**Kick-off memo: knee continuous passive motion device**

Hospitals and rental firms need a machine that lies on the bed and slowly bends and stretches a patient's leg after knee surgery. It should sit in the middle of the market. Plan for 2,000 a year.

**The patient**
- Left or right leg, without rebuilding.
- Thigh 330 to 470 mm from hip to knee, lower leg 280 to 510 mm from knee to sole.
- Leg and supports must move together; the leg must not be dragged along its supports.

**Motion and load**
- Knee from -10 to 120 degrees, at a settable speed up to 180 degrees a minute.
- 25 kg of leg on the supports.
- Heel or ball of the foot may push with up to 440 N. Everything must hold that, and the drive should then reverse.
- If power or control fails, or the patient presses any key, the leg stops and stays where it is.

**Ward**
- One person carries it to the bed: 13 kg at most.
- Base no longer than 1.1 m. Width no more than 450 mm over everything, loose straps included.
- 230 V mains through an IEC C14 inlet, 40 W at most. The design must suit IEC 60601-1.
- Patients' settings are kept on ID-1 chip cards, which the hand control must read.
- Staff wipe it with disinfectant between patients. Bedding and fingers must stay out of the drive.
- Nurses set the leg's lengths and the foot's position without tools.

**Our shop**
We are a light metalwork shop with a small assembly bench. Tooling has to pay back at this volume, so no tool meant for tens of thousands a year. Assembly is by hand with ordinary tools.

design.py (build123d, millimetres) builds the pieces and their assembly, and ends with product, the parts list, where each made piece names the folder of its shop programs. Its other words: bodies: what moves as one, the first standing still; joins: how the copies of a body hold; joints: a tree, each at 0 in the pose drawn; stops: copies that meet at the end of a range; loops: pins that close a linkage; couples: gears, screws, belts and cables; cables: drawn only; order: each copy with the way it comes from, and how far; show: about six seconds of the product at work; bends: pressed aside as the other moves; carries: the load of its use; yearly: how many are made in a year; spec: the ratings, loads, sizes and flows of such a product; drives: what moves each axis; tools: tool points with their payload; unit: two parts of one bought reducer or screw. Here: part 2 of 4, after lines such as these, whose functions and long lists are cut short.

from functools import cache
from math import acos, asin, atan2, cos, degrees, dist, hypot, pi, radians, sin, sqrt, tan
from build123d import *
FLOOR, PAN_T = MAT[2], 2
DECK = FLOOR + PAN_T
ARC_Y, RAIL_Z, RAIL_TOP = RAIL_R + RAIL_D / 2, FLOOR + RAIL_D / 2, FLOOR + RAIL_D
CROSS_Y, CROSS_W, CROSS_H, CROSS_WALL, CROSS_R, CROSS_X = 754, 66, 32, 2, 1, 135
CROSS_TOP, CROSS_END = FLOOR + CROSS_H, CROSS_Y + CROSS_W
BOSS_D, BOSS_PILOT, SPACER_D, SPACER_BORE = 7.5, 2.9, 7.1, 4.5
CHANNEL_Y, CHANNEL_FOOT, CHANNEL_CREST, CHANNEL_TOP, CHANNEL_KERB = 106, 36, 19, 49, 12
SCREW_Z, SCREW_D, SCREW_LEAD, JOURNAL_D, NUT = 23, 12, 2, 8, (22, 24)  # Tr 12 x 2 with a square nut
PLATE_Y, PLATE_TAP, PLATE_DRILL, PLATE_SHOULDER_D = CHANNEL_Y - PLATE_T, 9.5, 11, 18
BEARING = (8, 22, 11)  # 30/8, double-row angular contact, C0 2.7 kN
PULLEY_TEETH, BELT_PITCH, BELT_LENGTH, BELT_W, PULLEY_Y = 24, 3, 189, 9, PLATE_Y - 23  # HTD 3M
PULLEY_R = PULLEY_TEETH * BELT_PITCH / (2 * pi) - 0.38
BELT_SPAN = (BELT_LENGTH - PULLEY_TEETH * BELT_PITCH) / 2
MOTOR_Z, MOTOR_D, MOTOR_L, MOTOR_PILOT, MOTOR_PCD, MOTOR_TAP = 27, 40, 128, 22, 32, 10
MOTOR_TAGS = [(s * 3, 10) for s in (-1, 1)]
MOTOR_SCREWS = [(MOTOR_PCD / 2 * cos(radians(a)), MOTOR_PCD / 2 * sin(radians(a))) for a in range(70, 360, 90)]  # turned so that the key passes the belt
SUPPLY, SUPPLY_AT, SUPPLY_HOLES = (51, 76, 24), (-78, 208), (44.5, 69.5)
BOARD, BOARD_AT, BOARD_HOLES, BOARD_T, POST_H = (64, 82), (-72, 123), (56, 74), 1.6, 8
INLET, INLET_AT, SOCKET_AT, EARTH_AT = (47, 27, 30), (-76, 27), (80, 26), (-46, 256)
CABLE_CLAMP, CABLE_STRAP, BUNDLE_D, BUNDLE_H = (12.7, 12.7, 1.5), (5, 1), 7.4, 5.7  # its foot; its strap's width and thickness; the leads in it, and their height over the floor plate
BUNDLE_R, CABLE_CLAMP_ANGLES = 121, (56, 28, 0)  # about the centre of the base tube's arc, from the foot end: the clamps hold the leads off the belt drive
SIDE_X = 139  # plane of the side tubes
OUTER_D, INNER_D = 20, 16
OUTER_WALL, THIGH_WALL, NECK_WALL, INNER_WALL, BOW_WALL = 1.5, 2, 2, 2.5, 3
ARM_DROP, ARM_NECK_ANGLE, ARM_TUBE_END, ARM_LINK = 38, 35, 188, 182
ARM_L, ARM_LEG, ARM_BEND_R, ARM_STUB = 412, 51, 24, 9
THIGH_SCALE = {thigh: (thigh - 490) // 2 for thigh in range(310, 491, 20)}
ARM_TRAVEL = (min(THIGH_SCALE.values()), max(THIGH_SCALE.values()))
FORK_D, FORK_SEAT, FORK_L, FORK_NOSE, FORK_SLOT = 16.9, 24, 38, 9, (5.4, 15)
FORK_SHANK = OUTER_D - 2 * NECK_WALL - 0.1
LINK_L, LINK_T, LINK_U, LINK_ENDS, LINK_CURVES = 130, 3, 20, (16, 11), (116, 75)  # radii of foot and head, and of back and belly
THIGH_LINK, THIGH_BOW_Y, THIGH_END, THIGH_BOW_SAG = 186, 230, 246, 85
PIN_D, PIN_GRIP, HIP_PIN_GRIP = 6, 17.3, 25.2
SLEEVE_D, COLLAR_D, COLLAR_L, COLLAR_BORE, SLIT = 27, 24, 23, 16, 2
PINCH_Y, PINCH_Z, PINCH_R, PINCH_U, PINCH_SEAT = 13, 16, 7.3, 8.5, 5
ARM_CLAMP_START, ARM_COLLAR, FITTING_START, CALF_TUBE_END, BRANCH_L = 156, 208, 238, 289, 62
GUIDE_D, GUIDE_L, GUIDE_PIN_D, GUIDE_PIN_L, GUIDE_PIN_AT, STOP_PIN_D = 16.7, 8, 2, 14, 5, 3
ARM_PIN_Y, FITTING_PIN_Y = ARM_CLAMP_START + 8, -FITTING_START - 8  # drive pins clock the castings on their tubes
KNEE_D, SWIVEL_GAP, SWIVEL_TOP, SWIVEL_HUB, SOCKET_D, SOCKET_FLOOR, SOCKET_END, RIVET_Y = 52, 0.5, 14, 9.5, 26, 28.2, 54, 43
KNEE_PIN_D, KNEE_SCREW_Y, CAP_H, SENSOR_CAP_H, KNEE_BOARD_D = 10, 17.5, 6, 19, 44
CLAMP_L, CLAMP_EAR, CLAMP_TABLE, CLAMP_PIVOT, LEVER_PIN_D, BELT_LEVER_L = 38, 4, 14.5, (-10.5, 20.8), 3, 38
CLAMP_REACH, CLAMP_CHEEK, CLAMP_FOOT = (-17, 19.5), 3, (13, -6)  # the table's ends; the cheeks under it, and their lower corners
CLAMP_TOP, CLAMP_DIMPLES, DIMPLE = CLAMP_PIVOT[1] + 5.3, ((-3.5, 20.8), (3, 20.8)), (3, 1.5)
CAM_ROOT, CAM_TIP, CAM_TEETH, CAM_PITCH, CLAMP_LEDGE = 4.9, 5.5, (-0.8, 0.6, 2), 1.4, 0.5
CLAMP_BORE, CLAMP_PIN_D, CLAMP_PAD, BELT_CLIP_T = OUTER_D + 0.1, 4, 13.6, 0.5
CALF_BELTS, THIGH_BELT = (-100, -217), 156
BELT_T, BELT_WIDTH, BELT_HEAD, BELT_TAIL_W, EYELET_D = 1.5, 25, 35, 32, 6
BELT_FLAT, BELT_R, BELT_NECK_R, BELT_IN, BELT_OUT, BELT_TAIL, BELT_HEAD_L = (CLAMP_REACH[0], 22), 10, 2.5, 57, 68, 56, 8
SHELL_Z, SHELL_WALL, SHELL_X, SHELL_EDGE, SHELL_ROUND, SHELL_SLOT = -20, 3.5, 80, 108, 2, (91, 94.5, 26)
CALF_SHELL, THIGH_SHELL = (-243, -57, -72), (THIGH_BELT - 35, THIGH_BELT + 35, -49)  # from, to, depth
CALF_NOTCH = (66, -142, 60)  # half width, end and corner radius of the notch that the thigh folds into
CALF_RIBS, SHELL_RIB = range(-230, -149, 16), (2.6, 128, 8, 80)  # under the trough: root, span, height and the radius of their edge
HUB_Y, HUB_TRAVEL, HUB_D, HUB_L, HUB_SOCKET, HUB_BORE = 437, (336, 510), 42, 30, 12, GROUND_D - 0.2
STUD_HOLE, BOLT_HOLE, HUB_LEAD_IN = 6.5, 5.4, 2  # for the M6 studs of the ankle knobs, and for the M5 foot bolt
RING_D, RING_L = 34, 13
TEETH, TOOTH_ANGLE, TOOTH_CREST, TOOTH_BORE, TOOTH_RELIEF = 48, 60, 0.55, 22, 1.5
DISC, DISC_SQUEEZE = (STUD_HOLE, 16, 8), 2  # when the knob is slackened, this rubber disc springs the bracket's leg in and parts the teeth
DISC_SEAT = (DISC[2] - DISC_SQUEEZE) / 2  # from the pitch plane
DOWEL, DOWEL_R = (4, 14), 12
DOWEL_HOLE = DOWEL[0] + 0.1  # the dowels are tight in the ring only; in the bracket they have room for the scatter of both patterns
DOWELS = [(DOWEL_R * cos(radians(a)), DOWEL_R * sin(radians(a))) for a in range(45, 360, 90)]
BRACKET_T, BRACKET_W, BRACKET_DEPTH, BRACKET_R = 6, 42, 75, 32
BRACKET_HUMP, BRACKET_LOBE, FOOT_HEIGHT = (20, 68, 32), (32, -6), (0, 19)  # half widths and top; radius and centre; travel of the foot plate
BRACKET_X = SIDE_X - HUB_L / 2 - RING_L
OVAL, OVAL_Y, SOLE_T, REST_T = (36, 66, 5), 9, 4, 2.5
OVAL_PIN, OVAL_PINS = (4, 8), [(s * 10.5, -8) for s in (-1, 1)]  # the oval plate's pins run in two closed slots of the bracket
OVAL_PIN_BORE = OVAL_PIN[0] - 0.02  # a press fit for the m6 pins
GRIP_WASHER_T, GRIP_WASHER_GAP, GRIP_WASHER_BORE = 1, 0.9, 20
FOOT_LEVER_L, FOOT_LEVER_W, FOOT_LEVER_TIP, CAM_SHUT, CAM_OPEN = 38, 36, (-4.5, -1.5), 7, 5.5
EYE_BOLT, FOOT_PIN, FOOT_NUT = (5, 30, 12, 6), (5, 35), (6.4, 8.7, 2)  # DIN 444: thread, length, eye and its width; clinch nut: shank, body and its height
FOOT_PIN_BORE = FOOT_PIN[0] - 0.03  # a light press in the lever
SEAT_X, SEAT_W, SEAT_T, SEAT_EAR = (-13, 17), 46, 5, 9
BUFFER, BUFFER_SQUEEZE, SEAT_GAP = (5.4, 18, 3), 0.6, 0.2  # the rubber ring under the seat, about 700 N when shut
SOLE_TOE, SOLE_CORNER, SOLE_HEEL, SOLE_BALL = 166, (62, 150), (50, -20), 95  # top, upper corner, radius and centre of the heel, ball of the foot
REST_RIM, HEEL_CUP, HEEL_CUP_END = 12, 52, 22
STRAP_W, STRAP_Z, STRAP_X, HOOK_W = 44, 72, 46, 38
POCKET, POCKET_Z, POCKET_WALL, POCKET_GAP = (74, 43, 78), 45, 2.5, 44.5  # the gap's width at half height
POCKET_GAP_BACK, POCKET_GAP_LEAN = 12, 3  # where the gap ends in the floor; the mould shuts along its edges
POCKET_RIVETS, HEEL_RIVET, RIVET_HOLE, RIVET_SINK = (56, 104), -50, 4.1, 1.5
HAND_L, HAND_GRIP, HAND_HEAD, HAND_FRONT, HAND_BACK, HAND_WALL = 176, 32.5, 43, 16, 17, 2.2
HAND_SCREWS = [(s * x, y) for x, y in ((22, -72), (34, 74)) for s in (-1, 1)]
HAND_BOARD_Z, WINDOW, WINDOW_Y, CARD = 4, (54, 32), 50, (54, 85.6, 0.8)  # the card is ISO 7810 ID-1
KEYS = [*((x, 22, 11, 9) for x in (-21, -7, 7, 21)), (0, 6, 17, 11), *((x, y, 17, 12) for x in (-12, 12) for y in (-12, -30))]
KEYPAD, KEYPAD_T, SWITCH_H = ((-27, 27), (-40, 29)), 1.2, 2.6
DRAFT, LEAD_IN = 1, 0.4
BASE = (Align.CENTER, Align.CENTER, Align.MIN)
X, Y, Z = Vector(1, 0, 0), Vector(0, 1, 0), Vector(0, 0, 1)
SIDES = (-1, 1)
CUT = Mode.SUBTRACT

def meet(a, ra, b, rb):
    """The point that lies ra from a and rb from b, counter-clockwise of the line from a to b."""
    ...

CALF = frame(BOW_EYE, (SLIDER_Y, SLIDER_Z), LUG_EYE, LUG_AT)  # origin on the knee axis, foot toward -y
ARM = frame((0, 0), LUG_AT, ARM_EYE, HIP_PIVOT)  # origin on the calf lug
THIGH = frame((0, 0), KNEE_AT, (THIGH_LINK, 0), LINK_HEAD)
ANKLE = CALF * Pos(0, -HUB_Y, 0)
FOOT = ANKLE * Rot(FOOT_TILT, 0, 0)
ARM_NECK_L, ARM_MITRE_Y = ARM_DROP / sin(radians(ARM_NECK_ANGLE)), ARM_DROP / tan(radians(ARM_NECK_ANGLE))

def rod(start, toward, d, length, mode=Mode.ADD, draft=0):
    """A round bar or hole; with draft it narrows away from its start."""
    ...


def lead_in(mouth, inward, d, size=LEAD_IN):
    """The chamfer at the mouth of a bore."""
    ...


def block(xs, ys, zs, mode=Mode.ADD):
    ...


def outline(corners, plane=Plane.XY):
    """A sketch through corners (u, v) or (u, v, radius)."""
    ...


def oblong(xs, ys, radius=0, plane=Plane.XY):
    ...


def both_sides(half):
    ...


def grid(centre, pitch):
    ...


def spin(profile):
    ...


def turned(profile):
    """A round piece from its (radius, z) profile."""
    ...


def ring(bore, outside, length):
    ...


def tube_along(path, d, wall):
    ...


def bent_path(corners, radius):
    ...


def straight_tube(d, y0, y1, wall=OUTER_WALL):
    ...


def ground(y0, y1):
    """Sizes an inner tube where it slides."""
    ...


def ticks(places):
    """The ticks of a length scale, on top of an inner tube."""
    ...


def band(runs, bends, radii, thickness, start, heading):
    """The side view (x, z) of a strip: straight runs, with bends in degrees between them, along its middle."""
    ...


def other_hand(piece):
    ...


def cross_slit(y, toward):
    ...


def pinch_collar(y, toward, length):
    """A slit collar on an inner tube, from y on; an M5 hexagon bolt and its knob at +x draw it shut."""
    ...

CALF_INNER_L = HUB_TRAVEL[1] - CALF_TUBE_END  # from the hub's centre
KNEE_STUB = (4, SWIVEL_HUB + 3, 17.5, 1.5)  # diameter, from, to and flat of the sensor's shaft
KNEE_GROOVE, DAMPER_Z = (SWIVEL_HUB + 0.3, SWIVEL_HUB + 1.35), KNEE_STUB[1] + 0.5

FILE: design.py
def make_curved_link():
    eyes = (0, 0), (LINK_L, 0)

    def tangents(radius, side):
        """Where an arc touches the two round ends: the back holds them inside it, the belly outside."""
        centre = Vector(meet(eyes[1], radius + side * LINK_ENDS[1], eyes[0], radius + side * LINK_ENDS[0]))
        return [centre + (Vector(eye) - centre).normalized() * radius for eye in eyes]

    back, belly = tangents(LINK_CURVES[0], -1), tangents(LINK_CURVES[1], 1)
    with BuildPart() as piece:
        with BuildSketch():
            with BuildLine():
                RadiusArc(*back, LINK_CURVES[0])
                RadiusArc(*belly, LINK_CURVES[1])
                ThreePointArc(back[0], (-LINK_ENDS[0], 0), belly[0])
                ThreePointArc(back[1], (LINK_L + LINK_ENDS[1], 0), belly[1])
            make_face()
            with Locations(*eyes):
                Circle(5, mode=CUT)
        extrude(amount=LINK_T)
    return piece.part


def mitred_tube(length, wall):
    """A tube whose end at the origin is cut for the elbow of a support arm; its long side is -z."""
    with BuildPart() as piece:
        straight_tube(OUTER_D, -OUTER_D, length, wall)
        split(bisect_by=Plane((0, 0, 0), z_dir=Y.rotate(Axis.X, -ARM_NECK_ANGLE / 2)), keep=Keep.TOP)
    return piece.part


ARM_INNER_START = ARM_TUBE_END - ARM_TRAVEL[1]
STOP_PIN_Y = ARM_INNER_START + ARM_TRAVEL[0] - GUIDE_L - STOP_PIN_D / 2  # the guide plug meets this pin at the shortest thigh


def make_arm_tube():
    with BuildPart() as piece:
        add(mitred_tube(ARM_TUBE_END - ARM_MITRE_Y, OUTER_WALL))
        rod((0, STOP_PIN_Y - ARM_MITRE_Y, -OUTER_D), Z, STOP_PIN_D, 2 * OUTER_D, CUT)
        rod((0, ARM_PIN_Y - ARM_MITRE_Y, 0), -Z, CLAMP_PIN_D, OUTER_D, CUT)
    return piece.part


def make_arm_neck():
    return mitred_tube(ARM_NECK_L - FORK_SEAT, NECK_WALL)


FORK_PROFILE = [(0, -FORK_L), (FORK_SHANK / 2 - 0.5, -FORK_L), (FORK_SHANK / 2, 0.5 - FORK_L), (FORK_SHANK / 2, -FORK_SEAT), (FORK_D / 2, -FORK_SEAT)]
FORK_PROFILE += [(FORK_D / 2, FORK_NOSE - 4), (FORK_D / 2 - 4, FORK_NOSE), (0, FORK_NOSE)]


def make_fork():
    with BuildPart() as piece:
        spin(FORK_PROFILE)
        block((-FORK_SLOT[0] / 2, FORK_SLOT[0] / 2), (-FORK_D, FORK_D), (-FORK_SLOT[1], FORK_NOSE), CUT)
        rod((-FORK_D, 0, 0), X, PIN_D, 2 * FORK_D, CUT)
    return piece.part


def arm_clamp_body():
    """The clamp before its socket is drilled."""
    with BuildPart() as body:
        rod((0, ARM_CLAMP_START, 0), Y, SLEEVE_D, ARM_COLLAR - ARM_CLAMP_START + 3)
        rod((0, ARM_LINK, 0), X, 15.4, LINK_U, draft=2 * DRAFT)  # carries the curved link
        pinch_collar(ARM_COLLAR, 1, COLLAR_L)
    return body.part


@cache
def make_arm_clamp_right():
    with BuildPart() as piece:
        add(arm_clamp_body())
        rod((0, ARM_CLAMP_START, 0), Y, OUTER_D + 0.1, ARM_TUBE_END - ARM_CLAMP_START, CUT)
        rod((0, ARM_TUBE_END, 0), Y, COLLAR_BORE, ARM_COLLAR - ARM_TUBE_END, CUT)  # at the longest thigh the inner arm still stands in this closed bore
        lead_in((0, ARM_CLAMP_START, 0), Y, OUTER_D + 0.1)
        rod((0, ARM_LINK, 0), X, 5, LINK_U, CUT)  # M5
        rod((0, ARM_PIN_Y, 0), -Z, CLAMP_PIN_D, SLEEVE_D, CUT)
        cross_slit(ARM_COLLAR, 1)
    return piece.part


def make_arm_clamp_left():
    return other_hand(make_arm_clamp_right())


ARM_INNER_PATH = [(0, ARM_INNER_START, 0), (0, ARM_L, 0), (0, ARM_L, -ARM_LEG - ARM_STUB)]
ARM_TICKS = sorted(ARM_COLLAR + COLLAR_L - reach for reach in THIGH_SCALE.values())  # read at the collar's mouth
ARM_GROUND = (ARM_INNER_START, ARM_TICKS[-1] + 5)


def make_inner_arm():
    with BuildPart() as piece:
        tube_along(bent_path(ARM_INNER_PATH, ARM_BEND_R), INNER_D, INNER_WALL)
        ground(*ARM_GROUND)
        rod((-INNER_D, ARM_L, -ARM_LEG), X, 8, 2 * INNER_D, CUT)
        rod((-INNER_D, ARM_INNER_START + GUIDE_PIN_AT, 0), X, GUIDE_PIN_D, 2 * INNER_D, CUT)
        ticks(ARM_TICKS)
    return piece.part


def pin_profile(d, grip, groove, clip, head):
    """A headed pin, head under z = 0, with the groove of a DIN 6799 clip beyond its grip."""
    r, end = d / 2 - 0.02, grip + clip + 0.05
    return [(0, end + 1.6), (r - 0.4, end + 1.6), (r, end + 1.2), (r, end), (groove / 2, end), (groove / 2, grip), (r, grip), (r, 0), (head[0] / 2, 0), (head[0] / 2, -head[1]), (0, -head[1])]


PIVOT_PIN_PROFILE = pin_profile(PIN_D, PIN_GRIP, 5, 0.7, (10, 2))
HIP_PIN_PROFILE = pin_profile(PIN_D, HIP_PIN_GRIP, 5, 0.7, (10, 2))
LEVER_PIN_PROFILE = pin_profile(LEVER_PIN_D, CLAMP_L + 0.1, 2.3, 0.6, (5, 1.2))


def make_pivot_pin():
    return turned(PIVOT_PIN_PROFILE)


def make_hip_pin():
    return turned(HIP_PIN_PROFILE)


def make_lever_pin():
    return turned(LEVER_PIN_PROFILE)


# ================================================================ belts and shells
def belt_clamp_body():
    """A saddle on a tube along y, open underneath, where the calf lug stands; +x is outboard."""
    top, lean, (inboard, outboard), (foot_x, foot_z) = CLAMP_TOP, 0.2, CLAMP_REACH, CLAMP_FOOT
    with BuildPart() as piece:
        extrude(outline([(inboard, 12), (-foot_x, foot_z), (0, foot_z - 2), (foot_x, foot_z), (outboard, 12)], Plane.XZ), CLAMP_L / 2, both=True)
        for s in SIDES:  # cored out between its two cheeks
            extrude(oblong((CLAMP_CHEEK - CLAMP_L / 2, CLAMP_L / 2 - CLAMP_CHEEK), (-SLEEVE_D, SLEEVE_D), 0, Plane.YZ), SLEEVE_D, dir=X * s, taper=-DRAFT, mode=CUT)
        rod((0, -CLAMP_L / 2, 0), Y, SLEEVE_D, CLAMP_L)
        extrude(outline([(-2 * foot_x, foot_z + 2), (-2 * foot_x, -SLEEVE_D), (2 * foot_x, -SLEEVE_D), (2 * foot_x, foot_z + 2), (0, foot_z - 2)], Plane.XZ), CLAMP_L, both=True, mode=CUT)
        side = [(inboard, 12), (-6.5, 11.5), (6.5, 11.5), (outboard, 12), (outboard, CLAMP_TABLE + 0.5), (12, CLAMP_TABLE + 0.7), (6, top - lean, 4), (0, top), (inboard, top - 2 * lean, 5)]
        extrude(outline(side, Plane.XZ), CLAMP_L / 2, both=True)
        gap = CLAMP_L / 2 - CLAMP_EAR
        for s in SIDES:  # the belt's table between the ears
            room = outline(both_sides([(BELT_WIDTH / 2, CLAMP_TABLE), (BELT_WIDTH / 2, CLAMP_TABLE + CLAMP_LEDGE), (gap, CLAMP_TABLE + CLAMP_LEDGE), (gap, top + 5)]), Plane.YZ)
            extrude(room, 20, dir=X * s, taper=-0.6, mode=CUT)
        rod((0, -CLAMP_L, 0), Y, CLAMP_BORE, 2 * CLAMP_L, CUT)
        for s in SIDES:
            lead_in((0, s * CLAMP_L / 2, 0), Y * -s, CLAMP_BORE)
            for x, z in CLAMP_DIMPLES:
                rod((x, s * CLAMP_L / 2, z), Y * -s, *DIMPLE, CUT)
        rod((CLAMP_PIVOT[0], -CLAMP_L, CLAMP_PIVOT[1]), Y, LEVER_PIN_D, 2 * CLAMP_L, CUT)
        rod((-11, 0, 0), -X, 8, CLAMP_PAD - 11, draft=DRAFT)
    return piece.part


def make_belt_clamp():
    with BuildPart() as piece:
        add(belt_clamp_body())
        rod((0, 0, 0), -X, CLAMP_PIN_D, CLAMP_PAD, CUT)  # a drive pin ends flush in the tube's wall, clear of the inner tube
    return piece.part


def cam_lever(side, width, reach, bore):
    """A flap toward +x on a cam about y. Shut, the cam has passed its dead centre and bears at -z."""
    extrude(outline(side, Plane.XZ), width / 2, both=True, taper=0.6)
    plan = [(-8, -width / 2 - 0.5), (reach, -width / 2 - 0.5, 0.45 * width), (reach, width / 2 + 0.5, 0.45 * width), (-8, width / 2 + 0.5)]
    extrude(outline(plan), 10, both=True, mode=Mode.INTERSECT)
    rod((0, -width, 0), Y, bore, 2 * width, CUT)


def make_belt_lever():
    """Its teeth bite 0.7 into the belt, whose pull turns the last of them deeper in."""
    teeth = [corner for x in CAM_TEETH for corner in ((x - 0.15, -CAM_TIP), (x + 0.15, -CAM_TIP), (x + CAM_PITCH / 2, -CAM_ROOT))]
    cam = [(-4.3, 3.9, 4), (-4.3, -CAM_ROOT, 2.5), (CAM_TEETH[0] - CAM_PITCH / 2, -CAM_ROOT), *teeth, (4.3, -CAM_ROOT, 1.3), (4.3, 0.3, 1.5)]
    with BuildPart() as piece:
        cam_lever([*cam, (BELT_LEVER_L + 1, -1), (BELT_LEVER_L + 1, 2.2)], CLAMP_L - 2 * CLAMP_EAR - 0.4, BELT_LEVER_L, LEVER_PIN_D + 0.1)
    return piece.part


BELT_START = Vector(BELT_FLAT[0], 0, CLAMP_TABLE + BELT_T / 2)
BELT_MID_R = BELT_R + BELT_T / 2
BELT_NECK_Z = SHELL_Z - SHELL_WALL + 0.5  # it turns in the shell's slot, and its head hangs square
BELT_SLANT = (BELT_START.Z - BELT_MID_R - BELT_NECK_Z + (BELT_R - BELT_NECK_R) * cos(radians(BELT_IN))) / sin(radians(BELT_IN))
BELT_NECK_X = BELT_FLAT[0] - BELT_SLANT * cos(radians(BELT_IN)) - (BELT_R - BELT_NECK_R) * sin(radians(BELT_IN))
BELT_RUNS = (BELT_HEAD_L + 0.5, BELT_SLANT, BELT_FLAT[1] - BELT_FLAT[0], BELT_TAIL)
BELT_BENDS, BELT_RADII = (BELT_IN - 90, -BELT_IN, -BELT_OUT), (BELT_NECK_R, BELT_R, BELT_R)


def belt_end(x, z, radius, s, angle, run):
    """The plane at one end of a belt, past a bend about (x, z): x runs back along it, z is its outer normal."""
    down = Vector(s * cos(radians(angle)), 0, -sin(radians(angle)))
    normal = Vector(s * sin(radians(angle)), 0, cos(radians(angle)))
    return Plane(Vector(x, 0, z) + normal * (radius + BELT_T / 2) + down * run, x_dir=-down, z_dir=normal)


BELT_ANCHOR = belt_end(BELT_NECK_X, BELT_NECK_Z, BELT_NECK_R, -1, 90, BELT_RUNS[0])
BELT_TIP = belt_end(BELT_FLAT[1], BELT_START.Z - BELT_MID_R, BELT_R, 1, BELT_OUT, BELT_TAIL)
BELT_HEAD_PLAN = [(0, -BELT_HEAD / 2, 2), (BELT_HEAD_L, -BELT_HEAD / 2), (BELT_HEAD_L, BELT_HEAD / 2), (0, BELT_HEAD / 2, 2)]
BELT_TAIL_PLAN = [(-14, -BELT_TAIL_W / 2, 13), (6, -BELT_TAIL_W / 2, 20), (26, -BELT_WIDTH / 2), (26, BELT_WIDTH / 2), (6, BELT_TAIL_W / 2, 20), (-14, BELT_TAIL_W / 2, 13)]


def make_belt():
    with BuildPart() as piece:
        extrude(band(BELT_RUNS, BELT_BENDS, BELT_RADII, BELT_T, (BELT_ANCHOR.origin.X, BELT_ANCHOR.origin.Z), 90), BELT_WIDTH / 2, both=True)
        extrude(outline(BELT_HEAD_PLAN, BELT_ANCHOR), BELT_T / 2, both=True)  # the shell hangs on this head, which a steel clip stiffens
        extrude(outline(BELT_TAIL_PLAN, BELT_TIP), BELT_T / 2, both=True)
        rod(BELT_TIP.origin - BELT_TIP.z_dir * BELT_T, BELT_TIP.z_dir, EYELET_D, 2 * BELT_T, CUT)
    return piece.part


def shell_radius(depth):
    return (SHELL_X**2 + (SHELL_Z - depth) ** 2) / (2 * (SHELL_Z - depth))


def shell_section(depth, under, edge=SHELL_EDGE, top=20):
    """What lies above a shell's upper face, or above a level under it."""
    radius = shell_radius(depth)
    with BuildSketch(Plane.XZ) as sketch:
        with Locations((0, depth + radius)):
            Circle(radius + under)
        add(oblong((-edge, edge), (SHELL_Z - under, top)))
        add(oblong((-edge, edge), (depth - 10, top)), mode=Mode.INTERSECT)
        fillet([v for v in sketch.vertices() if abs(v.Y - SHELL_Z + under) < 0.01 and abs(v.X) < edge - 1], 8 - under)
    return sketch.sketch


def shell_plan(y0, y1, notch=None):
    half = [(SHELL_EDGE, y0, 8), (SHELL_EDGE, y1, 8), *([(notch[0], y1, 10), notch] if notch else [])]
    return extrude(outline(both_sides(half), Plane.XY.offset(SHELL_Z)), 70, dir=-Z, taper=DRAFT, mode=Mode.PRIVATE)


def leg_shell(y0, y1, depth, belts, notch=None):
    """A trough between two lips, with its edge rounded toward the leg."""
    with BuildPart() as shell:
        extrude(shell_section(depth, SHELL_WALL).moved(Pos(0, y0, 0)), y1 - y0, dir=Y)
        extrude(shell_section(depth, 0).moved(Pos(0, y0, 0)), y1 - y0, dir=Y, mode=CUT)
        add(shell_plan(y0, y1, notch), mode=Mode.INTERSECT)
        upper = Shell(shell.faces().filter_by(lambda face: face.normal_at().Z > 0.3))
        fillet(upper.edges().filter_by(lambda edge: sum(edge in face.edges() for face in upper.faces()) == 1), SHELL_ROUND)
        for s in SIDES:
            for y in belts:
                slot = oblong(sorted((s * SHELL_SLOT[0], s * SHELL_SLOT[1])), (y - SHELL_SLOT[2] / 2, y + SHELL_SLOT[2] / 2), 0.5)
                extrude(slot, 50, dir=-Z, mode=CUT)
    return shell.part


def shell_ribs(depth, places):
    """Crescents under a trough, deepest in the middle."""
    (root, span, height, edge_r), radius = SHELL_RIB, shell_radius(depth)
    start, length = min(places) - root, max(places) - min(places) + 2 * root
    with BuildPart() as ribs:
        for y in places:
            extrude(oblong((-span / 2, span / 2), (y - root / 2, y + root / 2), 0, Plane.XY.offset(2 * SHELL_Z)), radius, dir=-Z, taper=0.6)
        rod((0, start, depth - SHELL_WALL - height + edge_r), Y, 2 * edge_r, length, Mode.INTERSECT)
        rod((0, start, depth + radius), Y, 2 * radius + SHELL_WALL, length, CUT)
    return ribs.part


def make_calf_shell():
    with BuildPart() as piece:
        add(leg_shell(*CALF_SHELL, CALF_BELTS, CALF_NOTCH))
        add(shell_ribs(CALF_SHELL[2], CALF_RIBS))
    return piece.part


def make_thigh_shell():
    return leg_shell(*THIGH_SHELL, (THIGH_BELT,))


# ================================================================ foot
HUB_FACE, HUB_CREST, RING_CREST = TOOTH_RELIEF - HUB_L / 2, -HUB_L / 2 - TOOTH_CREST, RING_L + TOOTH_CREST
HUB_PROFILE = [(STUD_HOLE / 2, HUB_L / 2), (HUB_D / 2 - 1.5, HUB_L / 2), (HUB_D / 2, HUB_L / 2 - 1.5), (HUB_D / 2, HUB_FACE + 1), (HUB_D / 2 - 1, HUB_FACE)]
HUB_PROFILE += [(RING_D / 2, HUB_FACE), (RING_D / 2, HUB_CREST), (STUD_HOLE / 2, HUB_CREST)]
RING_PROFILE = [(STUD_HOLE / 2, RING_CREST), (RING_D / 2 - 0.3, RING_CREST), (RING_D / 2, RING_CREST - 0.3), (RING_D / 2, 0.5), (RING_D / 2 - 0.5, 0), (STUD_HOLE / 2, 0)]
TOOTH_SLOPE = tan(radians(90 / TEETH)) / tan(radians(TOOTH_ANGLE / 2))  # the roots fall outward, so that the flanks bear along their whole length
TOOTH_RUN = (TOOTH_BORE / 2 - 1.5, RING_D / 2 + 1.5)
DOWEL_SEAT = (DOWEL[0] - 0.1, DOWEL[1] - BRACKET_T + 0.5)  # a press fit in the ring


def face_teeth(pitch_plane):
    """Cuts the disc's seat and the teeth round it; the plane's z points out of the piece."""
    (start, end), rise = TOOTH_RUN, 2
    half, root = rise * tan(radians(TOOTH_ANGLE / 2)), -TOOTH_SLOPE * start
    vee = outline([(0, root), (half, root + rise), (-half, root + rise)], Plane.YZ.offset(start))
    gap = extrude(vee, (end - start) * hypot(1, TOOTH_SLOPE), dir=(1, 0, -TOOTH_SLOPE), mode=Mode.PRIVATE)
    with Locations(pitch_plane):
        rod((0, 0, -DISC_SEAT), Z, TOOTH_BORE, 2 * DISC_SEAT, CUT)
        with PolarLocations(0, TEETH):
            add(gap, mode=CUT)


def make_ankle_hub():
    with BuildPart() as piece:
        spin(HUB_PROFILE)
        face_teeth(Plane((0, 0, -HUB_L / 2), x_dir=X, z_dir=-Z))
        rod((0, -HUB_SOCKET, 0), Y, HUB_BORE, HUB_D, CUT)
        lead_in((0, HUB_D / 2, 0), -Y, HUB_BORE, HUB_LEAD_IN)
    return piece.part


def make_ankle_ring():
    with BuildPart() as piece:
        spin(RING_PROFILE)
        face_teeth(Plane.XY.offset(RING_L))
        for x, y in DOWELS:
            rod((x, y, 0), Z, *DOWEL_SEAT, CUT)
            lead_in((x, y, 0), Z, DOWEL_SEAT[0])
    return piece.part


def make_friction_disc():
    return ring(*DISC)


CLINCH_D = 8.7  # shank of an M6 clinch nut
BRACKET_BACK = BRACKET_X - BRACKET_R - BRACKET_T  # half the flat back


def bracket_back():
    """The flat back, y toward the toes. The bolt's slot is open, so the foot plate lifts out once its lever is slackened by a few turns."""
    (crest, foot, top), (lobe_r, lobe_y), edge = BRACKET_HUMP, BRACKET_LOBE, BRACKET_W / 2
    with BuildSketch() as sketch:
        add(outline(both_sides([(BRACKET_BACK, -edge), (BRACKET_BACK, edge), (foot, edge, 30), (crest, top, 60)])))
        with Locations((0, lobe_y)):
            Circle(lobe_r)
        fillet([v for v in sketch.vertices() if abs(v.Y + edge) < 0.01 and abs(v.X) < lobe_r], 15)
        with Locations((0, top)):
            SlotCenterToCenter(2 * (top - FOOT_HEIGHT[0] + 0.5), BOLT_HOLE, rotation=90, mode=CUT)
        with Locations([(x, y + sum(FOOT_HEIGHT) / 2) for x, y in OVAL_PINS]):
            SlotOverall(FOOT_HEIGHT[1] - FOOT_HEIGHT[0] + OVAL_PIN[0] + 0.1, OVAL_PIN[0] + 0.3, rotation=90, mode=CUT)
    return sketch.sketch


def make_foot_bracket():
    inner_x, inner_y = BRACKET_X - BRACKET_T, BRACKET_T - BRACKET_DEPTH
    with BuildPart() as piece:
        plan = [(-BRACKET_X, 0), (-BRACKET_X, -BRACKET_DEPTH, BRACKET_R + BRACKET_T), (BRACKET_X, -BRACKET_DEPTH, BRACKET_R + BRACKET_T), (BRACKET_X, 0)]
        plan += [(inner_x, 0), (inner_x, inner_y, BRACKET_R), (-inner_x, inner_y, BRACKET_R), (-inner_x, 0)]
        extrude(outline(plan), BRACKET_W / 2, both=True)
        block((-BRACKET_BACK, BRACKET_BACK), (-2 * BRACKET_DEPTH, 0), (-BRACKET_W, BRACKET_W), CUT)
        extrude(Plane.XZ.offset(-inner_y) * bracket_back(), BRACKET_T, dir=-Y)
        for s in SIDES:
            rod((s * inner_x, 0, 0), X * s, BRACKET_W, BRACKET_T)
            rod((s * inner_x, 0, 0), X * s, CLINCH_D, BRACKET_T, CUT)
            for y, z in DOWELS:
                rod((s * inner_x, y, z), X * s, DOWEL_HOLE, BRACKET_T, CUT)
    return piece.part


def sole_outline(grow=0, toe=0, z=0):
    """The foot plate's outline, y toward the toes."""
    heel_r, heel_y, corner = SOLE_HEEL[0] + grow, SOLE_HEEL[1], (SOLE_CORNER[0] + grow, SOLE_CORNER[1] + toe)
    flare = atan2(SOLE_CORNER[0] - SOLE_HEEL[0], SOLE_CORNER[1] - heel_y)
    side = (heel_r * cos(flare), heel_y - heel_r * sin(flare))
    with BuildSketch(Plane.XY.offset(z)) as sketch:
        with BuildLine():
            ThreePointArc((-side[0], side[1]), (0, heel_y - heel_r), side)
            Line(side, corner)
            ThreePointArc(corner, (0, SOLE_TOE + toe), (-corner[0], corner[1]))
            Line((-corner[0], corner[1]), (-side[0], side[1]))
        make_face()
        fillet(sketch.vertices().group_by(Axis.Y)[-1], 8 + grow)
    return sketch.sketch


def sole_holes(thickness, nut_hole):
    rod((0, 0, -1), Z, nut_hole, thickness + 2, CUT)
    for y in (*POCKET_RIVETS, HEEL_RIVET):
        rod((0, y, -1), Z, RIVET_HOLE, thickness + 2, CUT)
    for s in SIDES:
        extrude(oblong((s * STRAP_X - 2.5, s * STRAP_X + 2.5), (STRAP_Z - STRAP_W / 2 - 0.5, STRAP_Z + STRAP_W / 2 + 0.5), 0.5, Plane.XY.offset(-1)), thickness + 2, mode=CUT)


def make_foot_plate():
    with BuildPart() as piece:
        extrude(sole_outline(), SOLE_T)
        sole_holes(SOLE_T, FOOT_NUT[0])
        lead_in((0, HEEL_RIVET, 0), Z, RIVET_HOLE, RIVET_SINK)
    return piece.part


HEEL_FLARE = 4
HEEL_EDGE = [(SOLE_HEEL[1] - SOLE_HEEL[0] - 20, HEEL_CUP), (SOLE_HEEL[1] - 20, HEEL_CUP), (HEEL_CUP_END, REST_T), (SOLE_TOE + 40, REST_T)]  # (y, z) along the wall's top


def heel_room():
    with BuildPart(mode=Mode.PRIVATE) as room:
        extrude(sole_outline(2 - REST_T, REST_RIM - REST_T, REST_T), HEEL_CUP, taper=-HEEL_FLARE)
        fillet(room.faces().sort_by(Axis.Z)[0].edges(), REST_T / 2)
    return room.part


def plate_room():
    """Behind the footrest, inside its toe rim."""
    with BuildPart(mode=Mode.PRIVATE) as room:
        extrude(sole_outline(4, REST_RIM - 4), 8, dir=-Z, taper=-DRAFT)
        fillet(room.faces().sort_by(Axis.Z)[-1].edges(), REST_T / 2)
    return room.part


@cache
def make_footrest():
    """Its back, z = 0, lies on the foot plate."""
    with BuildPart() as piece:
        extrude(sole_outline(2, REST_RIM), HEEL_CUP, taper=-HEEL_FLARE)
        add(heel_room(), mode=CUT)
        extrude(outline([*HEEL_EDGE, (HEEL_EDGE[-1][0], 80), (HEEL_EDGE[0][0], 80)], Plane.YZ), 100, both=True, mode=CUT)
        with BuildPart(mode=Mode.PRIVATE) as rim:  # the toe edge turns back over the plate
            extrude(sole_outline(2, REST_RIM), 7, dir=-Z, taper=HEEL_FLARE)
            add(plate_room(), mode=CUT)
        add(rim.part)
        sole_holes(REST_T, FOOT_NUT[1] + 0.5)
        for y in (*POCKET_RIVETS, HEEL_RIVET):  # nothing stands proud under the foot
            lead_in((0, y, REST_T), -Z, RIVET_HOLE, RIVET_SINK)
    return piece.part


STRAP_R, STRAP_BACK, STRAP_RISE, STRAP_LAP, STRAP_TIP = 1.5, 11.5, 16, 50, 2
STRAP_MID_R, STRAP_LAP_R = STRAP_R + BELT_T / 2, STRAP_X + 2 * BELT_T
STRAP_FOLD, STRAP_CENTRE = -STRAP_X - STRAP_MID_R - STRAP_BACK, Vector(0, STRAP_R + STRAP_RISE)
STRAP_HALF = (STRAP_TIP, STRAP_RISE - SOLE_T - REST_T - BELT_T, STRAP_BACK - 2 * BELT_T, SOLE_T + REST_T - 2 * STRAP_R, STRAP_BACK, STRAP_RISE)
STRAP_RUNS, STRAP_BENDS = (*STRAP_HALF, *STRAP_HALF[::-1]), (STRAP_LAP, -90, 90, 90, 90, -180, 90, 90, 90, -90, STRAP_LAP)
STRAP_RADII = [{STRAP_LAP: STRAP_LAP_R, -180: STRAP_X}.get(bend, STRAP_MID_R) - BELT_T / 2 for bend in STRAP_BENDS]


def make_foot_strap():
    """Loop-faced band that arches over the forefoot. Its ends pass the slots, turn round the plate's edges and close on the arch with their hook tapes."""
    heading = 270 - STRAP_LAP
    start = STRAP_CENTRE + Vector(-STRAP_TIP, -STRAP_LAP_R).rotate(Axis.Z, heading)
    with BuildPart() as piece:
        extrude(band(STRAP_RUNS, STRAP_BENDS, STRAP_RADII, BELT_T, start, heading), STRAP_W / 2, both=True)
    return piece.part


POCKET_DRAFT = 0.6


def pocket_body(inset):
    """The pocket, inset from its outer face; inside, floor and walls meet in a radius of half the wall."""
    with BuildPart(mode=Mode.PRIVATE) as body:
        rim = oblong((inset - POCKET[0] / 2, POCKET[0] / 2 - inset), (inset - POCKET[1], -inset), 6 - inset, Plane.XY.offset(POCKET[2]))
        extrude(rim, POCKET[2] - inset, dir=-Z, taper=POCKET_DRAFT)
        if inset:
            fillet(body.faces().sort_by(Axis.Z)[0].edges(), inset / 2)
    return body.part


def pocket_gap(length=POCKET[1]):
    """The way for the keys and the cord, through the front wall and the floor."""
    flare = POCKET[2] / 2 * tan(radians(POCKET_GAP_LEAN))
    window = outline(both_sides([(POCKET_GAP / 2 - flare, 0), (POCKET_GAP / 2 + flare, POCKET[2])]), Plane.XZ.offset(POCKET_GAP_BACK))
    return extrude(window, length, mode=Mode.PRIVATE)


POCKET_HOLES = [(0, -POCKET_WALL - (POCKET[2] + POCKET_Z - z) * tan(radians(POCKET_DRAFT)), z - POCKET_Z) for z in POCKET_RIVETS]


def make_pocket():
    """Holds the programmer, 65 x 33, with 67.4 x 36.4 of room at the floor. Its back is y = 0, its floor z = 0."""
    with BuildPart() as piece:
        add(pocket_body(0))
        add([pocket_body(POCKET_WALL), pocket_gap()], mode=CUT)
        for mouth in POCKET_HOLES:
            rod(Vector(mouth) - Y, Y, RIVET_HOLE, 2 * POCKET_WALL, CUT)
            lead_in(Vector(mouth) - Y * 0.5, Y, RIVET_HOLE, RIVET_SINK + 0.5)
    return piece.part


def oval_outline(inset=0):
    with BuildSketch() as sketch:
        with Locations((0, OVAL_Y)):
            SlotOverall(OVAL[1] - 2 * inset, OVAL[0] - 2 * inset, rotation=90)
    return sketch.sketch


def make_oval_plate():
    with BuildPart() as piece:
        extrude(oval_outline(), OVAL[2])
        rod((0, 0, 0), Z, BOLT_HOLE, OVAL[2], CUT)
        for x, y in OVAL_PINS:
            rod((x, y, 0), Z, OVAL_PIN_BORE, OVAL[2], CUT)
    return piece.part


def make_grip_washer():  # holds the foot's rotation with about 9 N m
    with BuildPart() as piece:
        extrude(oval_outline(0.5), GRIP_WASHER_T)
        rod((0, 0, 0), Z, GRIP_WASHER_BORE, GRIP_WASHER_T, CUT)
    return piece.part


def make_lever_buffer():
    return ring(*BUFFER)


SEAT_RECESS = (BUFFER[1] + 3, BUFFER[2] - BUFFER_SQUEEZE - SEAT_GAP)  # under a hard push the seat lands on the bracket, and the rubber gives no more
FOOT_CAM_Y = -BRACKET_DEPTH - SEAT_GAP - SEAT_T - CAM_SHUT


def make_lever_seat():
    """The cam runs on it between two cheeks, which shut the pin in. Its underside is z = 0."""
    cheek = [(SEAT_X[0] - 1, SEAT_T), (SEAT_X[0] + 3, SEAT_T + SEAT_EAR, 4), (SEAT_X[1] - 6, SEAT_T + SEAT_EAR, 4), (SEAT_X[1] + 1, SEAT_T), (SEAT_X[1] + 1, 0), (SEAT_X[0] - 1, 0)]
    gap = FOOT_LEVER_W / 2 + 0.3
    with BuildPart() as piece:
        extrude(oblong(SEAT_X, (-SEAT_W / 2, SEAT_W / 2), 3), SEAT_T + SEAT_EAR + 1, taper=DRAFT)
        extrude(outline(cheek, Plane.XZ), SEAT_W, both=True, mode=Mode.INTERSECT)
        extrude(oblong((-SEAT_W, SEAT_W), (-gap, gap), 0, Plane.XY.offset(SEAT_T)), SEAT_EAR + 1, taper=-DRAFT, mode=CUT)
        rod((0, 0, 0), Z, *SEAT_RECESS, CUT, DRAFT)
        rod((0, 0, 0), Z, 8, SEAT_T, CUT, DRAFT)  # the bolt's eye dips in when the lever is open
    return piece.part


def foot_lever_slot(length):
    """Clears the bolt's eye at every angle."""
    half = EYE_BOLT[3] / 2 + 0.2
    return extrude(oblong((-half, half), (-10, 10), 0, Plane.YZ.offset(EYE_BOLT[2] / 2 + 0.6)), length, dir=-X, taper=-DRAFT, mode=Mode.PRIVATE)


def make_foot_lever():
    """A quick release: open, it turns the bolt in the foot plate's nut to set the grip."""
    cam = [(-CAM_OPEN, 6.3, 5.5), (-CAM_OPEN, -CAM_SHUT, 4.7), (CAM_OPEN, -CAM_SHUT, 2.5), (CAM_OPEN, -1, 1)]
    with BuildPart() as piece:
        cam_lever([*cam, *((FOOT_LEVER_L + 1, z) for z in FOOT_LEVER_TIP)], FOOT_LEVER_W, FOOT_LEVER_L, FOOT_PIN_BORE)
        add(foot_lever_slot(14), mode=CUT)
    return piece.part


# ================================================================ programmer
def hand_outline(inset, z=0):
    end, grip, head = HAND_L / 2 - inset, HAND_GRIP - inset, HAND_HEAD - inset
    return outline(both_sides([(grip, -end, 13 - inset), (grip, 4 + 0.2 * inset, 40 + inset), (head, 28 + 0.2 * inset, 24 - inset), (head, end, 14 - inset)]), Plane.XY.offset(z))


def hand_body(depth, inset):
    """Half of the programmer's body toward the sign of depth, inset from its outer face."""
    with BuildPart() as body:
        extrude(hand_outline(inset), abs(depth) - inset, dir=Z * depth, taper=2)
        fillet(body.faces().sort_by(Axis.Z)[-1 if depth > 0 else 0].edges(), 6 - inset)
    return body.part


CORD_HOLE, CARD_SLOT = 7, 1.6
HAND_BOARD_TOP, HAND_CEILING = HAND_BOARD_Z + BOARD_T, HAND_FRONT - HAND_WALL


def key_shapes(play, z):
    with BuildSketch(Plane.XY.offset(z)) as sketch:
        for x, y, w, h in KEYS:
            with Locations((x, y)):
                Ellipse(w / 2 + play, h / 2 + play)
    return sketch.sketch

@cache
def make_programmer_front():
    with BuildPart() as piece:
        add(hand_body(HAND_FRONT, 0))
        add(hand_body(HAND_FRONT, HAND_WALL), mode=CUT)
        for x, y in HAND_SCREWS:
            rod((x, y, HAND_CEILING + 0.5), -Z, 6.3, HAND_CEILING + 0.5 - HAND_BOARD_TOP, draft=DRAFT)
            rod((x, y, HAND_BOARD_TOP), Z, 2.3, HAND_CEILING - HAND_BOARD_TOP, CUT)
        extrude(oblong((-WINDOW[0] / 2, WINDOW[0] / 2), [WINDOW_Y + s * WINDOW[1] / 2 for s in SIDES], 2, Plane.XY.offset(HAND_CEILING - 0.1)), 3, taper=-10, mode=CUT)
        extrude(key_shapes(0.3, HAND_CEILING - 0.1), 3, mode=CUT)
        for y, s in zip(KEYPAD[1], SIDES):  # ribs that locate the keypad
            extrude(oblong((-20, 20), sorted((y, y + 1.4 * s)), 0, Plane.XY.offset(HAND_CEILING)), 3, dir=-Z, taper=DRAFT)
        rod((0, -HAND_L / 2 - 1, 0), Y, CORD_HOLE, 5, CUT)
    return piece.part


HAND_SCREW_SEAT = HAND_BOARD_Z - 2


@cache
def make_programmer_back():
    with BuildPart() as piece:
        add(hand_body(-HAND_BACK, 0))
        add(hand_body(-HAND_BACK, HAND_WALL), mode=CUT)
        for x, y in HAND_SCREWS:  # hollow posts carry the board and hide the screws
            rod((x, y, 1.5 - HAND_BACK), Z, 9.8, HAND_BACK - 1.5 + HAND_BOARD_Z, draft=DRAFT)
            rod((x, y, -HAND_BACK), Z, 6.6, HAND_BACK + HAND_SCREW_SEAT, CUT, DRAFT)
            rod((x, y, 0), Z, 3.2, HAND_BOARD_Z, CUT)
        for s in SIDES:  # horns either side of the chip card
            extrude(oblong(sorted((s * 27.5, s * 31.5)), (HAND_L / 2 - 1.5, HAND_L / 2 + 6), 1.5), 8, dir=-Z, taper=2)
        block((-CARD[0] / 2 - 0.5, CARD[0] / 2 + 0.5), (HAND_L / 2 - 4, HAND_L / 2 + 1), (-CARD_SLOT, 0), CUT)
        rod((0, -HAND_L / 2 - 1, 0), Y, CORD_HOLE, 5, CUT)
    return piece.part


def make_keypad():
    web = HAND_CEILING - KEYPAD_T
    with BuildPart() as piece:
        extrude(oblong(*KEYPAD, 4, Plane.XY.offset(HAND_CEILING)), HAND_CEILING - HAND_BOARD_TOP, dir=-Z, taper=DRAFT)
        inside = [(a + 1.5, b - 1.5) for a, b in KEYPAD]
        extrude(oblong(*inside, 2.5, Plane.XY.offset(web)), web, dir=-Z, taper=-DRAFT, mode=CUT)
        extrude(key_shapes(0, HAND_CEILING), HAND_WALL + 1.2)
        for x, y, *_ in KEYS:
            rod((x, y, web), -Z, 3.5, web - HAND_BOARD_TOP - SWITCH_H, draft=2)
    return piece.part


HAND_BOARD = both_sides([(28, -79, 6), (28, 12), (38.5, 36), (38.5, 80, 7)])


def make_programmer_board():
    with BuildPart() as piece:
        extrude(outline(HAND_BOARD), BOARD_T)
        for x, y in HAND_SCREWS:
            rod((x, y, 0), Z, 3.2, BOARD_T, CUT)
    return piece.part


def make_control_board():
    with BuildPart() as piece:
        with BuildSketch():
            RectangleRounded(*BOARD, 3)
            with GridLocations(*BOARD_HOLES, 2, 2):
                Circle(1.6, mode=CUT)
        extrude(amount=BOARD_T)
    return piece.part


# ================================================================ standard and bought parts
def screw(d, length, head_d, head_h, socket=0, crown=0.4):
    """Pan, button or cap head over z = 0, with a hexagon or six-lobe socket."""
    with BuildPart() as piece:
        spin([(0, -length), (0.38 * d, -length), (d / 2, 0.12 * d - length), (d / 2, 0), (head_d / 2, 0), (head_d / 2, head_h * (1 - crown)), (head_d / 2 - 1.2 * crown * head_h, head_h), (0, head_h)])
        extrude(hexagon_sketch(socket or 0.6 * d, head_h), 0.55 * head_h, dir=-Z, mode=CUT)
    return piece.part


def hexagon_sketch(across_flats, z):
    with BuildSketch(Plane.XY.offset(z)) as sketch:
        RegularPolygon(across_flats / 2, 6, major_radius=False)
    return sketch.sketch


def tapping_screw(d, length):
    with BuildPart() as piece:
        spin([(0, -length), (0.1 * d, -length), (d / 2, 0.8 * d - length), (d / 2, 0), (0.95 * d, 0), (0.95 * d, 0.48 * d), (0.63 * d, 0.83 * d), (0, 0.83 * d)])
        extrude(hexagon_sketch(0.7 * d, 0.83 * d), 0.5 * d, dir=-Z, mode=CUT)
    return piece.part


def countersunk_screw(length):
    with BuildPart() as piece:
        spin([(0, -length), (2, -length), (2.5, 0.5 - length), (2.5, -3.1), (5.6, 0), (0, 0)])
        extrude(hexagon_sketch(3, 0), 1.9, dir=-Z, mode=CUT)
    return piece.part


def hexagon(across_flats, height, bore=0, shank=(0, 0)):
    with BuildPart() as piece:
        extrude(hexagon_sketch(across_flats, 0), height)
        if bore:
            rod((0, 0, 0), Z, bore, height, CUT)
        if shank[0]:
            rod((0, 0, 0), -Z, *shank)
    return piece.part


def e_clip(groove, outside, thickness):
    with BuildPart() as piece:
        spin([(groove / 2, 0), (outside / 2, 0), (outside / 2, thickness), (groove / 2, thickness)])
        extrude(outline([(0, -0.42 * groove), (0.3 * groove, -0.42 * groove), (outside, -0.45 * outside), (outside, 0.45 * outside), (0.3 * groove, 0.42 * groove), (0, 0.42 * groove)]), thickness, mode=CUT)
    return piece.part


def solid_round(d, length):
    return turned([(0, 0), (d / 2 - 0.1 * d, 0), (d / 2, 0.1 * d), (d / 2, length - 0.1 * d), (d / 2 - 0.1 * d, length), (0, length)])


def flush_rivet(grip):
    return turned([(0, 0), (2 + RIVET_SINK, 0), (2, -RIVET_SINK), (2, RIVET_SINK - grip), (2 + RIVET_SINK, -grip), (0, -grip)])


def spring_pin(d, length):
    return turned([(0.3 * d, 0), (0.35 * d, 0), (d / 2 + 0.04, 0.2 * d), (d / 2 + 0.04, length - 0.2 * d), (0.35 * d, length), (0.3 * d, length)])


def clinch_nut(thread_d, shank, body, height):
    return turned([(thread_d / 2, -0.9), (shank / 2, -0.9), (shank / 2, 0), (body / 2, 0), (body / 2, height), (thread_d / 2, height)])


def make_foot_bolt():
    d, length, eye, width = EYE_BOLT
    with BuildPart() as piece:
        Sphere(eye / 2)
        Box(eye, width, eye, mode=Mode.INTERSECT)
        spin([(0, 0), (d / 2, 0), (d / 2, 0.5 - length), (d / 2 - 0.5, -length), (0, -length)])
        rod((0, -width, 0), Y, FOOT_PIN[0] + 0.04, 2 * width, CUT)
    return piece.part


def make_hook_tape():
    """Lies between the strap's arch and its end, from +x on about y."""
    with BuildPart() as piece:
        revolve(oblong((STRAP_X + BELT_T / 2, STRAP_LAP_R - BELT_T / 2), (-HOOK_W / 2, HOOK_W / 2)), Axis((0, 0, 0), -Y), STRAP_LAP)
    return piece.part


def make_cord_clip():
    with BuildPart() as piece:
        with BuildSketch():
            Circle(3.2)
            with Locations((6, 0)):
                Circle(4)
                Circle(2.8, mode=CUT)
            Circle(2, mode=CUT)
            add(oblong((6, 11), (-1.5, 1.5)), mode=CUT)
        extrude(amount=4, both=True)
    return piece.part


def make_cable_clamp():
    """Its strap is pulled shut round the leads, which run along x."""
    width, thickness = CABLE_STRAP
    with BuildPart() as piece:
        Box(*CABLE_CLAMP, align=BASE)
        rod((-width / 2, 0, BUNDLE_H), X, BUNDLE_D + 2 * thickness, width)
        rod((-width / 2, 0, BUNDLE_H), X, BUNDLE_D, width, CUT)
    return piece.part


def blind_rivet(grip):
    return turned([(1, 1.2), (3, 0.9), (4, 0), (2, 0), (2, -grip), (2.7, -grip - 0.5), (2.7, -grip - 1.8), (1, -grip - 2.6)])


def tube_plug(d, bore, depth, crown):
    return turned([(0, crown), (d / 2, crown, 0.8 * crown), (d / 2, 0), (bore / 2 + 0.04, 0), (bore / 2 + 0.04, 1 - depth), (bore / 2 - 0.6, -depth), (bore / 2 - 2, -depth), (bore / 2 - 2, -0.5), (0, -0.5)])


def buffer(d, height, stud):
    return turned([(0, height), (d / 2 - 1, height, 2), (d / 2, 0), (2, 0), (2, -stud), (0, -stud)])


def knob(d, height, neck, thread, stud=0):
    """A fluted knob on a neck, with a tapped bush or a stud."""
    top = neck + height
    with BuildPart() as piece:
        spin([(0, 0), (7, 0), (7.5, neck), (d / 2, neck, 1.5), (d / 2, top, 3), (d / 4 + 1, top), (d / 4 + 1, top - 1), (d / 4, top - 1), (d / 4, top), (0, top)])
        with PolarLocations(0.95 * d - 1.2, 8):
            Cylinder(0.45 * d, top, align=BASE, mode=CUT)
        if stud:
            rod((0, 0, 0), -Z, thread, stud)
        else:
            rod((0, 0, 0), Z, thread, 12, CUT)
    return piece.part


SPINDLE_SHOULDER, SHAFT_FLAT = PLATE_Y + BEARING[2], 3.5


def make_spindle():
    end, r = CROSS_END - CROSS_WALL - 2, JOURNAL_D / 2
    with BuildPart() as piece:
        spin([(0, PULLEY_Y), (r - 0.5, PULLEY_Y), (r, PULLEY_Y + 0.5), (r, PLATE_Y - 0.75), (3, PLATE_Y - 0.75), (3, PLATE_Y), (r, PLATE_Y), (r, SPINDLE_SHOULDER), (SCREW_D / 2, SPINDLE_SHOULDER),
              (SCREW_D / 2, end), (r - 0.03, end), (r - 0.03, CROSS_END + 0.3), (r - 0.5, CROSS_END + 0.8), (0, CROSS_END + 0.8)])
        block((-r, r), (-r, -SHAFT_FLAT), (PULLEY_Y, PULLEY_Y + 6), CUT)
    return piece.part


def make_spindle_nut():
    with BuildPart() as piece:
        Box(NUT[0], NUT[0], NUT[1])
        Hole(SCREW_D / 2)
    return piece.part


def make_pulley(flanged):
    with BuildPart() as piece:
        spin([(4, 0), (8.5, 0), (8.5, 5.5), (PULLEY_R, 5.5), (PULLEY_R, 16.5), (4, 16.5)])
        with Locations((0, 0, 5.5)), PolarLocations(PULLEY_R - 0.3, PULLEY_TEETH):
            Cylinder(0.9, 11, align=BASE, mode=CUT)
        for z in (5.5, 15.7) if flanged else ():
            spin([(4, z), (13, z), (13, z + 0.8), (4, z + 0.8)])
        rod((0, 0, 2.8), -Y, 3, 9, CUT)
    return piece.part


def make_drive_belt():
    with BuildPart() as piece:
        with BuildSketch():
            with Locations((BELT_SPAN / 2, 0)):
                SlotCenterToCenter(BELT_SPAN, 2 * PULLEY_R + 2.4)
                SlotCenterToCenter(BELT_SPAN, 2 * PULLEY_R, mode=CUT)
        extrude(amount=BELT_W)
    return piece.part


def make_motor():  # gearbox, motor and the encoder's cap
    r = MOTOR_D / 2
    with BuildPart() as piece:
        spin([(4.05, 2), (MOTOR_PILOT / 2 - 0.03, 2), (MOTOR_PILOT / 2 - 0.03, 0), (r, 0), (r, -40), (r - 0.5, -40), (r - 0.5, 16 - MOTOR_L), (r - 2, 16 - MOTOR_L), (r - 2, -MOTOR_L, 2), (0, -MOTOR_L), (0, -15), (4.05, -15)])
        for x, y in MOTOR_SCREWS:
            rod((x, y, 0), -Z, 4, MOTOR_TAP, CUT)
        for x, y in MOTOR_TAGS:
            block((x - 1.4, x + 1.4), (y - 0.25, y + 0.25), (-MOTOR_L - 2, -MOTOR_L))
    return piece.part


def make_motor_shaft():
    tip = CHANNEL_Y - PULLEY_Y
    with BuildPart() as piece:
        add(solid_round(JOURNAL_D, 15 + tip).moved(Pos(0, 0, -15)))
        block((-4, 4), (SHAFT_FLAT, 4), (tip - 15, tip), CUT)
    return piece.part


def make_supply():
    w, l, h = SUPPLY
    with BuildPart() as piece:
        block((-w / 2, w / 2), (-l / 2, l / 2), (0, BOARD_T))
        block((-14, 14), (-14, 10), (BOARD_T, h - 2))
        for x, y, d in ((-10, 21, 16), (10, 21, 12), (-9, -23, 10), (9, -23, 10)):
            rod((x, y, BOARD_T), Z, d, h - 4)
        for s in SIDES:
            block((-7, 7), (s * (l / 2 - 1), s * (l / 2 - 8)), (BOARD_T, 12))
        for x, y in grid((0, 0), SUPPLY_HOLES):
            rod((x, y, 0), Z, 3.2, BOARD_T, CUT)
    return piece.part


def make_inlet():  # IEC 60320 C14 with switch and fuse drawer
    w, h, depth = INLET
    with BuildPart() as piece:
        extrude(oblong((-w / 2 - 2.5, w / 2 + 2.5), (-h / 2 - 2, h / 2 + 2), 2), 2.5)
        block((-w / 2, w / 2), (-h / 2, h / 2), (-depth, 0))
        for s in SIDES:
            extrude(outline([(s * w / 2, -PAN_T), (s * (w / 2 + 0.7), -PAN_T), (s * w / 2, -8)], Plane.XZ), 5, both=True)
        extrude(outline([(-21, -12), (-9, -12), (-4, -7), (-4, 7), (-9, 12), (-21, 12)], Plane.XY.offset(2.5)), 17, dir=-Z, mode=CUT)
        for x, y in ((-14, -7), (-14, 7), (-10, 0)):
            block((x - 2, x + 2), (y - 1, y + 1), (-14.5, 0))
        block((-1, 7), (-12, 12), (2.5, 3.2))
        extrude(outline([(-9, 2.5), (9, 2.5), (9, 6.5), (0, 4), (-9, 3.5)], Plane.YZ.offset(10)), 11)
    return piece.part


def connector(poles):  # JST XH header with its keyed plug
    with BuildPart() as piece:
        Box(2.5 * poles + 2.4, 5.8, 7, align=BASE)
        with Locations((0, 0, 7)):
            Box(2.5 * poles + 0.7, 4.1, 2.8, align=BASE)
    return piece.part


def d_bore_rotor(d, length):
    with BuildPart() as piece:
        rod((0, 0, 0), Z, d, length)
        rod((0, 0, 0), Z, KNEE_STUB[0] + 0.04, length, CUT)
        block((KNEE_STUB[3] + 0.02, 2.2), (-1.6, 1.6), (0, length))
    return piece.part


def make_belt_clip():
    half = BELT_T / 2 + BELT_CLIP_T
    with BuildPart() as piece:
        block((-BELT_CLIP_T, BELT_HEAD_L), (-BELT_HEAD / 2 - BELT_CLIP_T, BELT_HEAD / 2 + BELT_CLIP_T), (-half, half))
        block((0, BELT_HEAD_L), (-BELT_HEAD / 2, BELT_HEAD / 2), (0.05 - BELT_T / 2, BELT_T / 2 - 0.05), CUT)
    return piece.part


def cover_spacer():
    """Its knurled foot is pressed into the floor plate."""
    bore, foot, top = SPACER_BORE / 2, SPACER_D / 2 + 0.12, RAIL_TOP - FLOOR
    return turned([(bore, 0), (foot, 0), (foot, PAN_T), (SPACER_D / 2, PAN_T), (SPACER_D / 2, top), (bore, top)])


def make_potentiometer():
    with BuildPart() as piece:
        Box(12, 11, 2.1, align=BASE)
        Hole(3.55)
    return piece.part


def make_damper():  # its ears sit round the swivel's bosses
    with BuildPart() as piece:
        with BuildSketch(Plane.XY.offset(DAMPER_Z)):
            Circle(12.5)
            Circle(4.05, mode=CUT)
        extrude(amount=4.9)
        with BuildSketch(Plane.XY.offset(SWIVEL_TOP - 2)):
            SlotCenterToCenter(2 * KNEE_SCREW_Y, 9.5, rotation=90)
            Circle(12, mode=CUT)
            with GridLocations(0, 2 * KNEE_SCREW_Y, 1, 2):
                Circle(3.15, mode=CUT)
        extrude(amount=2)
    return piece.part


def make_display():
    with BuildPart() as piece:
        Box(WINDOW[0] + 6, WINDOW[1] + 6, HAND_CEILING - HAND_BOARD_TOP, align=BASE)
        extrude(oblong((0.2 - WINDOW[0] / 2, WINDOW[0] / 2 - 0.2), (0.2 - WINDOW[1] / 2, WINDOW[1] / 2 - 0.2), 2), HAND_FRONT - HAND_BOARD_TOP - 0.6)
    return piece.part


CARD_Y, CARD_Z = 14, -1.2


def make_card_reader():
    with BuildPart() as piece:
        block((-28.5, 28.5), (CARD_Y - 2, CARD_Y + 48), (-3, HAND_BOARD_Z))
        block((-CARD[0] / 2, CARD[0] / 2), (CARD_Y, CARD_Y + 48), (CARD_Z, CARD_Z + CARD[2] - 0.04), CUT)  # its contacts grip the card
    return piece.part


def make_card():
    with BuildPart() as piece:
        extrude(oblong((-CARD[0] / 2, CARD[0] / 2), (0, CARD[1]), 3), CARD[2])
    return piece.part


# ================================================================ places
def at(x, y, z, toward=Z, x_dir=None):
    """A place whose z points the given way."""
    return Location(Plane((x, y, z), z_dir=toward, x_dir=x_dir))


def outward(link, s, u, y=0, z=0):
    """A place u outboard of side s's tube, with z pointing outboard and y along the link."""
    return link * at(s * (SIDE_X + u), y, z, X * s, Z * -s)


def inward(link, s, u, y=0, z=0):
    return link * at(s * (SIDE_X + u), y, z, X * -s, Z * s)


def on_bundle(angle):
    """A place on the floor plate under the leads, with x along them and y toward the drive."""
    return Pos(0, ARC_Y, DECK) * Rot(0, 0, angle) * Pos(0, -BUNDLE_R, 0)


def on_tube(link, s, y=0, z=0):
    """A place on side s's tube, with x pointing outboard."""
    return link * Pos(s * SIDE_X, y, z) * Rot(0, 0, 90 - 90 * s)


HALF_TURN = Rot(0, 0, 180)
CLAMPS = [on_tube(link, s, y) for link, y in ((CALF, CALF_BELTS[0]), (CALF, CALF_BELTS[1]), (THIGH, THIGH_BELT)) for s in SIDES]
CAMS, FOOT_CAM = [place * Pos(CLAMP_PIVOT[0], 0, CLAMP_PIVOT[1]) for place in CLAMPS], FOOT * at(0, FOOT_CAM_Y, 0, -Y, -Z)
LEVER_PINS = [place * at(0, -CLAMP_L / 2, 0, Y) for place in CAMS]
CALF_SWIVELS = [outward(CALF, s, 0) * HALF_TURN for s in SIDES]
THIGH_SWIVELS = [inward(THIGH, s, 0) for s in SIDES]
KNEE_PINS = [outward(THIGH, s, 0) for s in SIDES]
FLAT_CAPS = [place * Pos(0, 0, SWIVEL_TOP) for place in (*THIGH_SWIVELS, CALF_SWIVELS[1])]
SENSOR = outward(CALF, -1, SWIVEL_TOP)
PINCHES = [(link, s, y, z + PINCH_Z) for link, y, z in ((CALF, -CALF_TUBE_END - PINCH_Y, 0), (ARM, ARM_COLLAR + PINCH_Y, -ARM_DROP)) for s in SIDES]
LINK_EYES = [outward(link, s, LINK_U, y, z) for link, y, z in ((ARM, ARM_LINK, -ARM_DROP), (THIGH, THIGH_LINK, 0)) for s in SIDES]
GUIDES = [*(ANKLE * at(s * SIDE_X, CALF_INNER_L, 0, Y, X) for s in SIDES), *(ARM * at(s * SIDE_X, ARM_INNER_START, -ARM_DROP, -Y, X) for s in SIDES)]
NECKS = [ARM * Pos(s * SIDE_X, 0, 0) * Rot(-ARM_NECK_ANGLE, 0, 0) for s in SIDES]
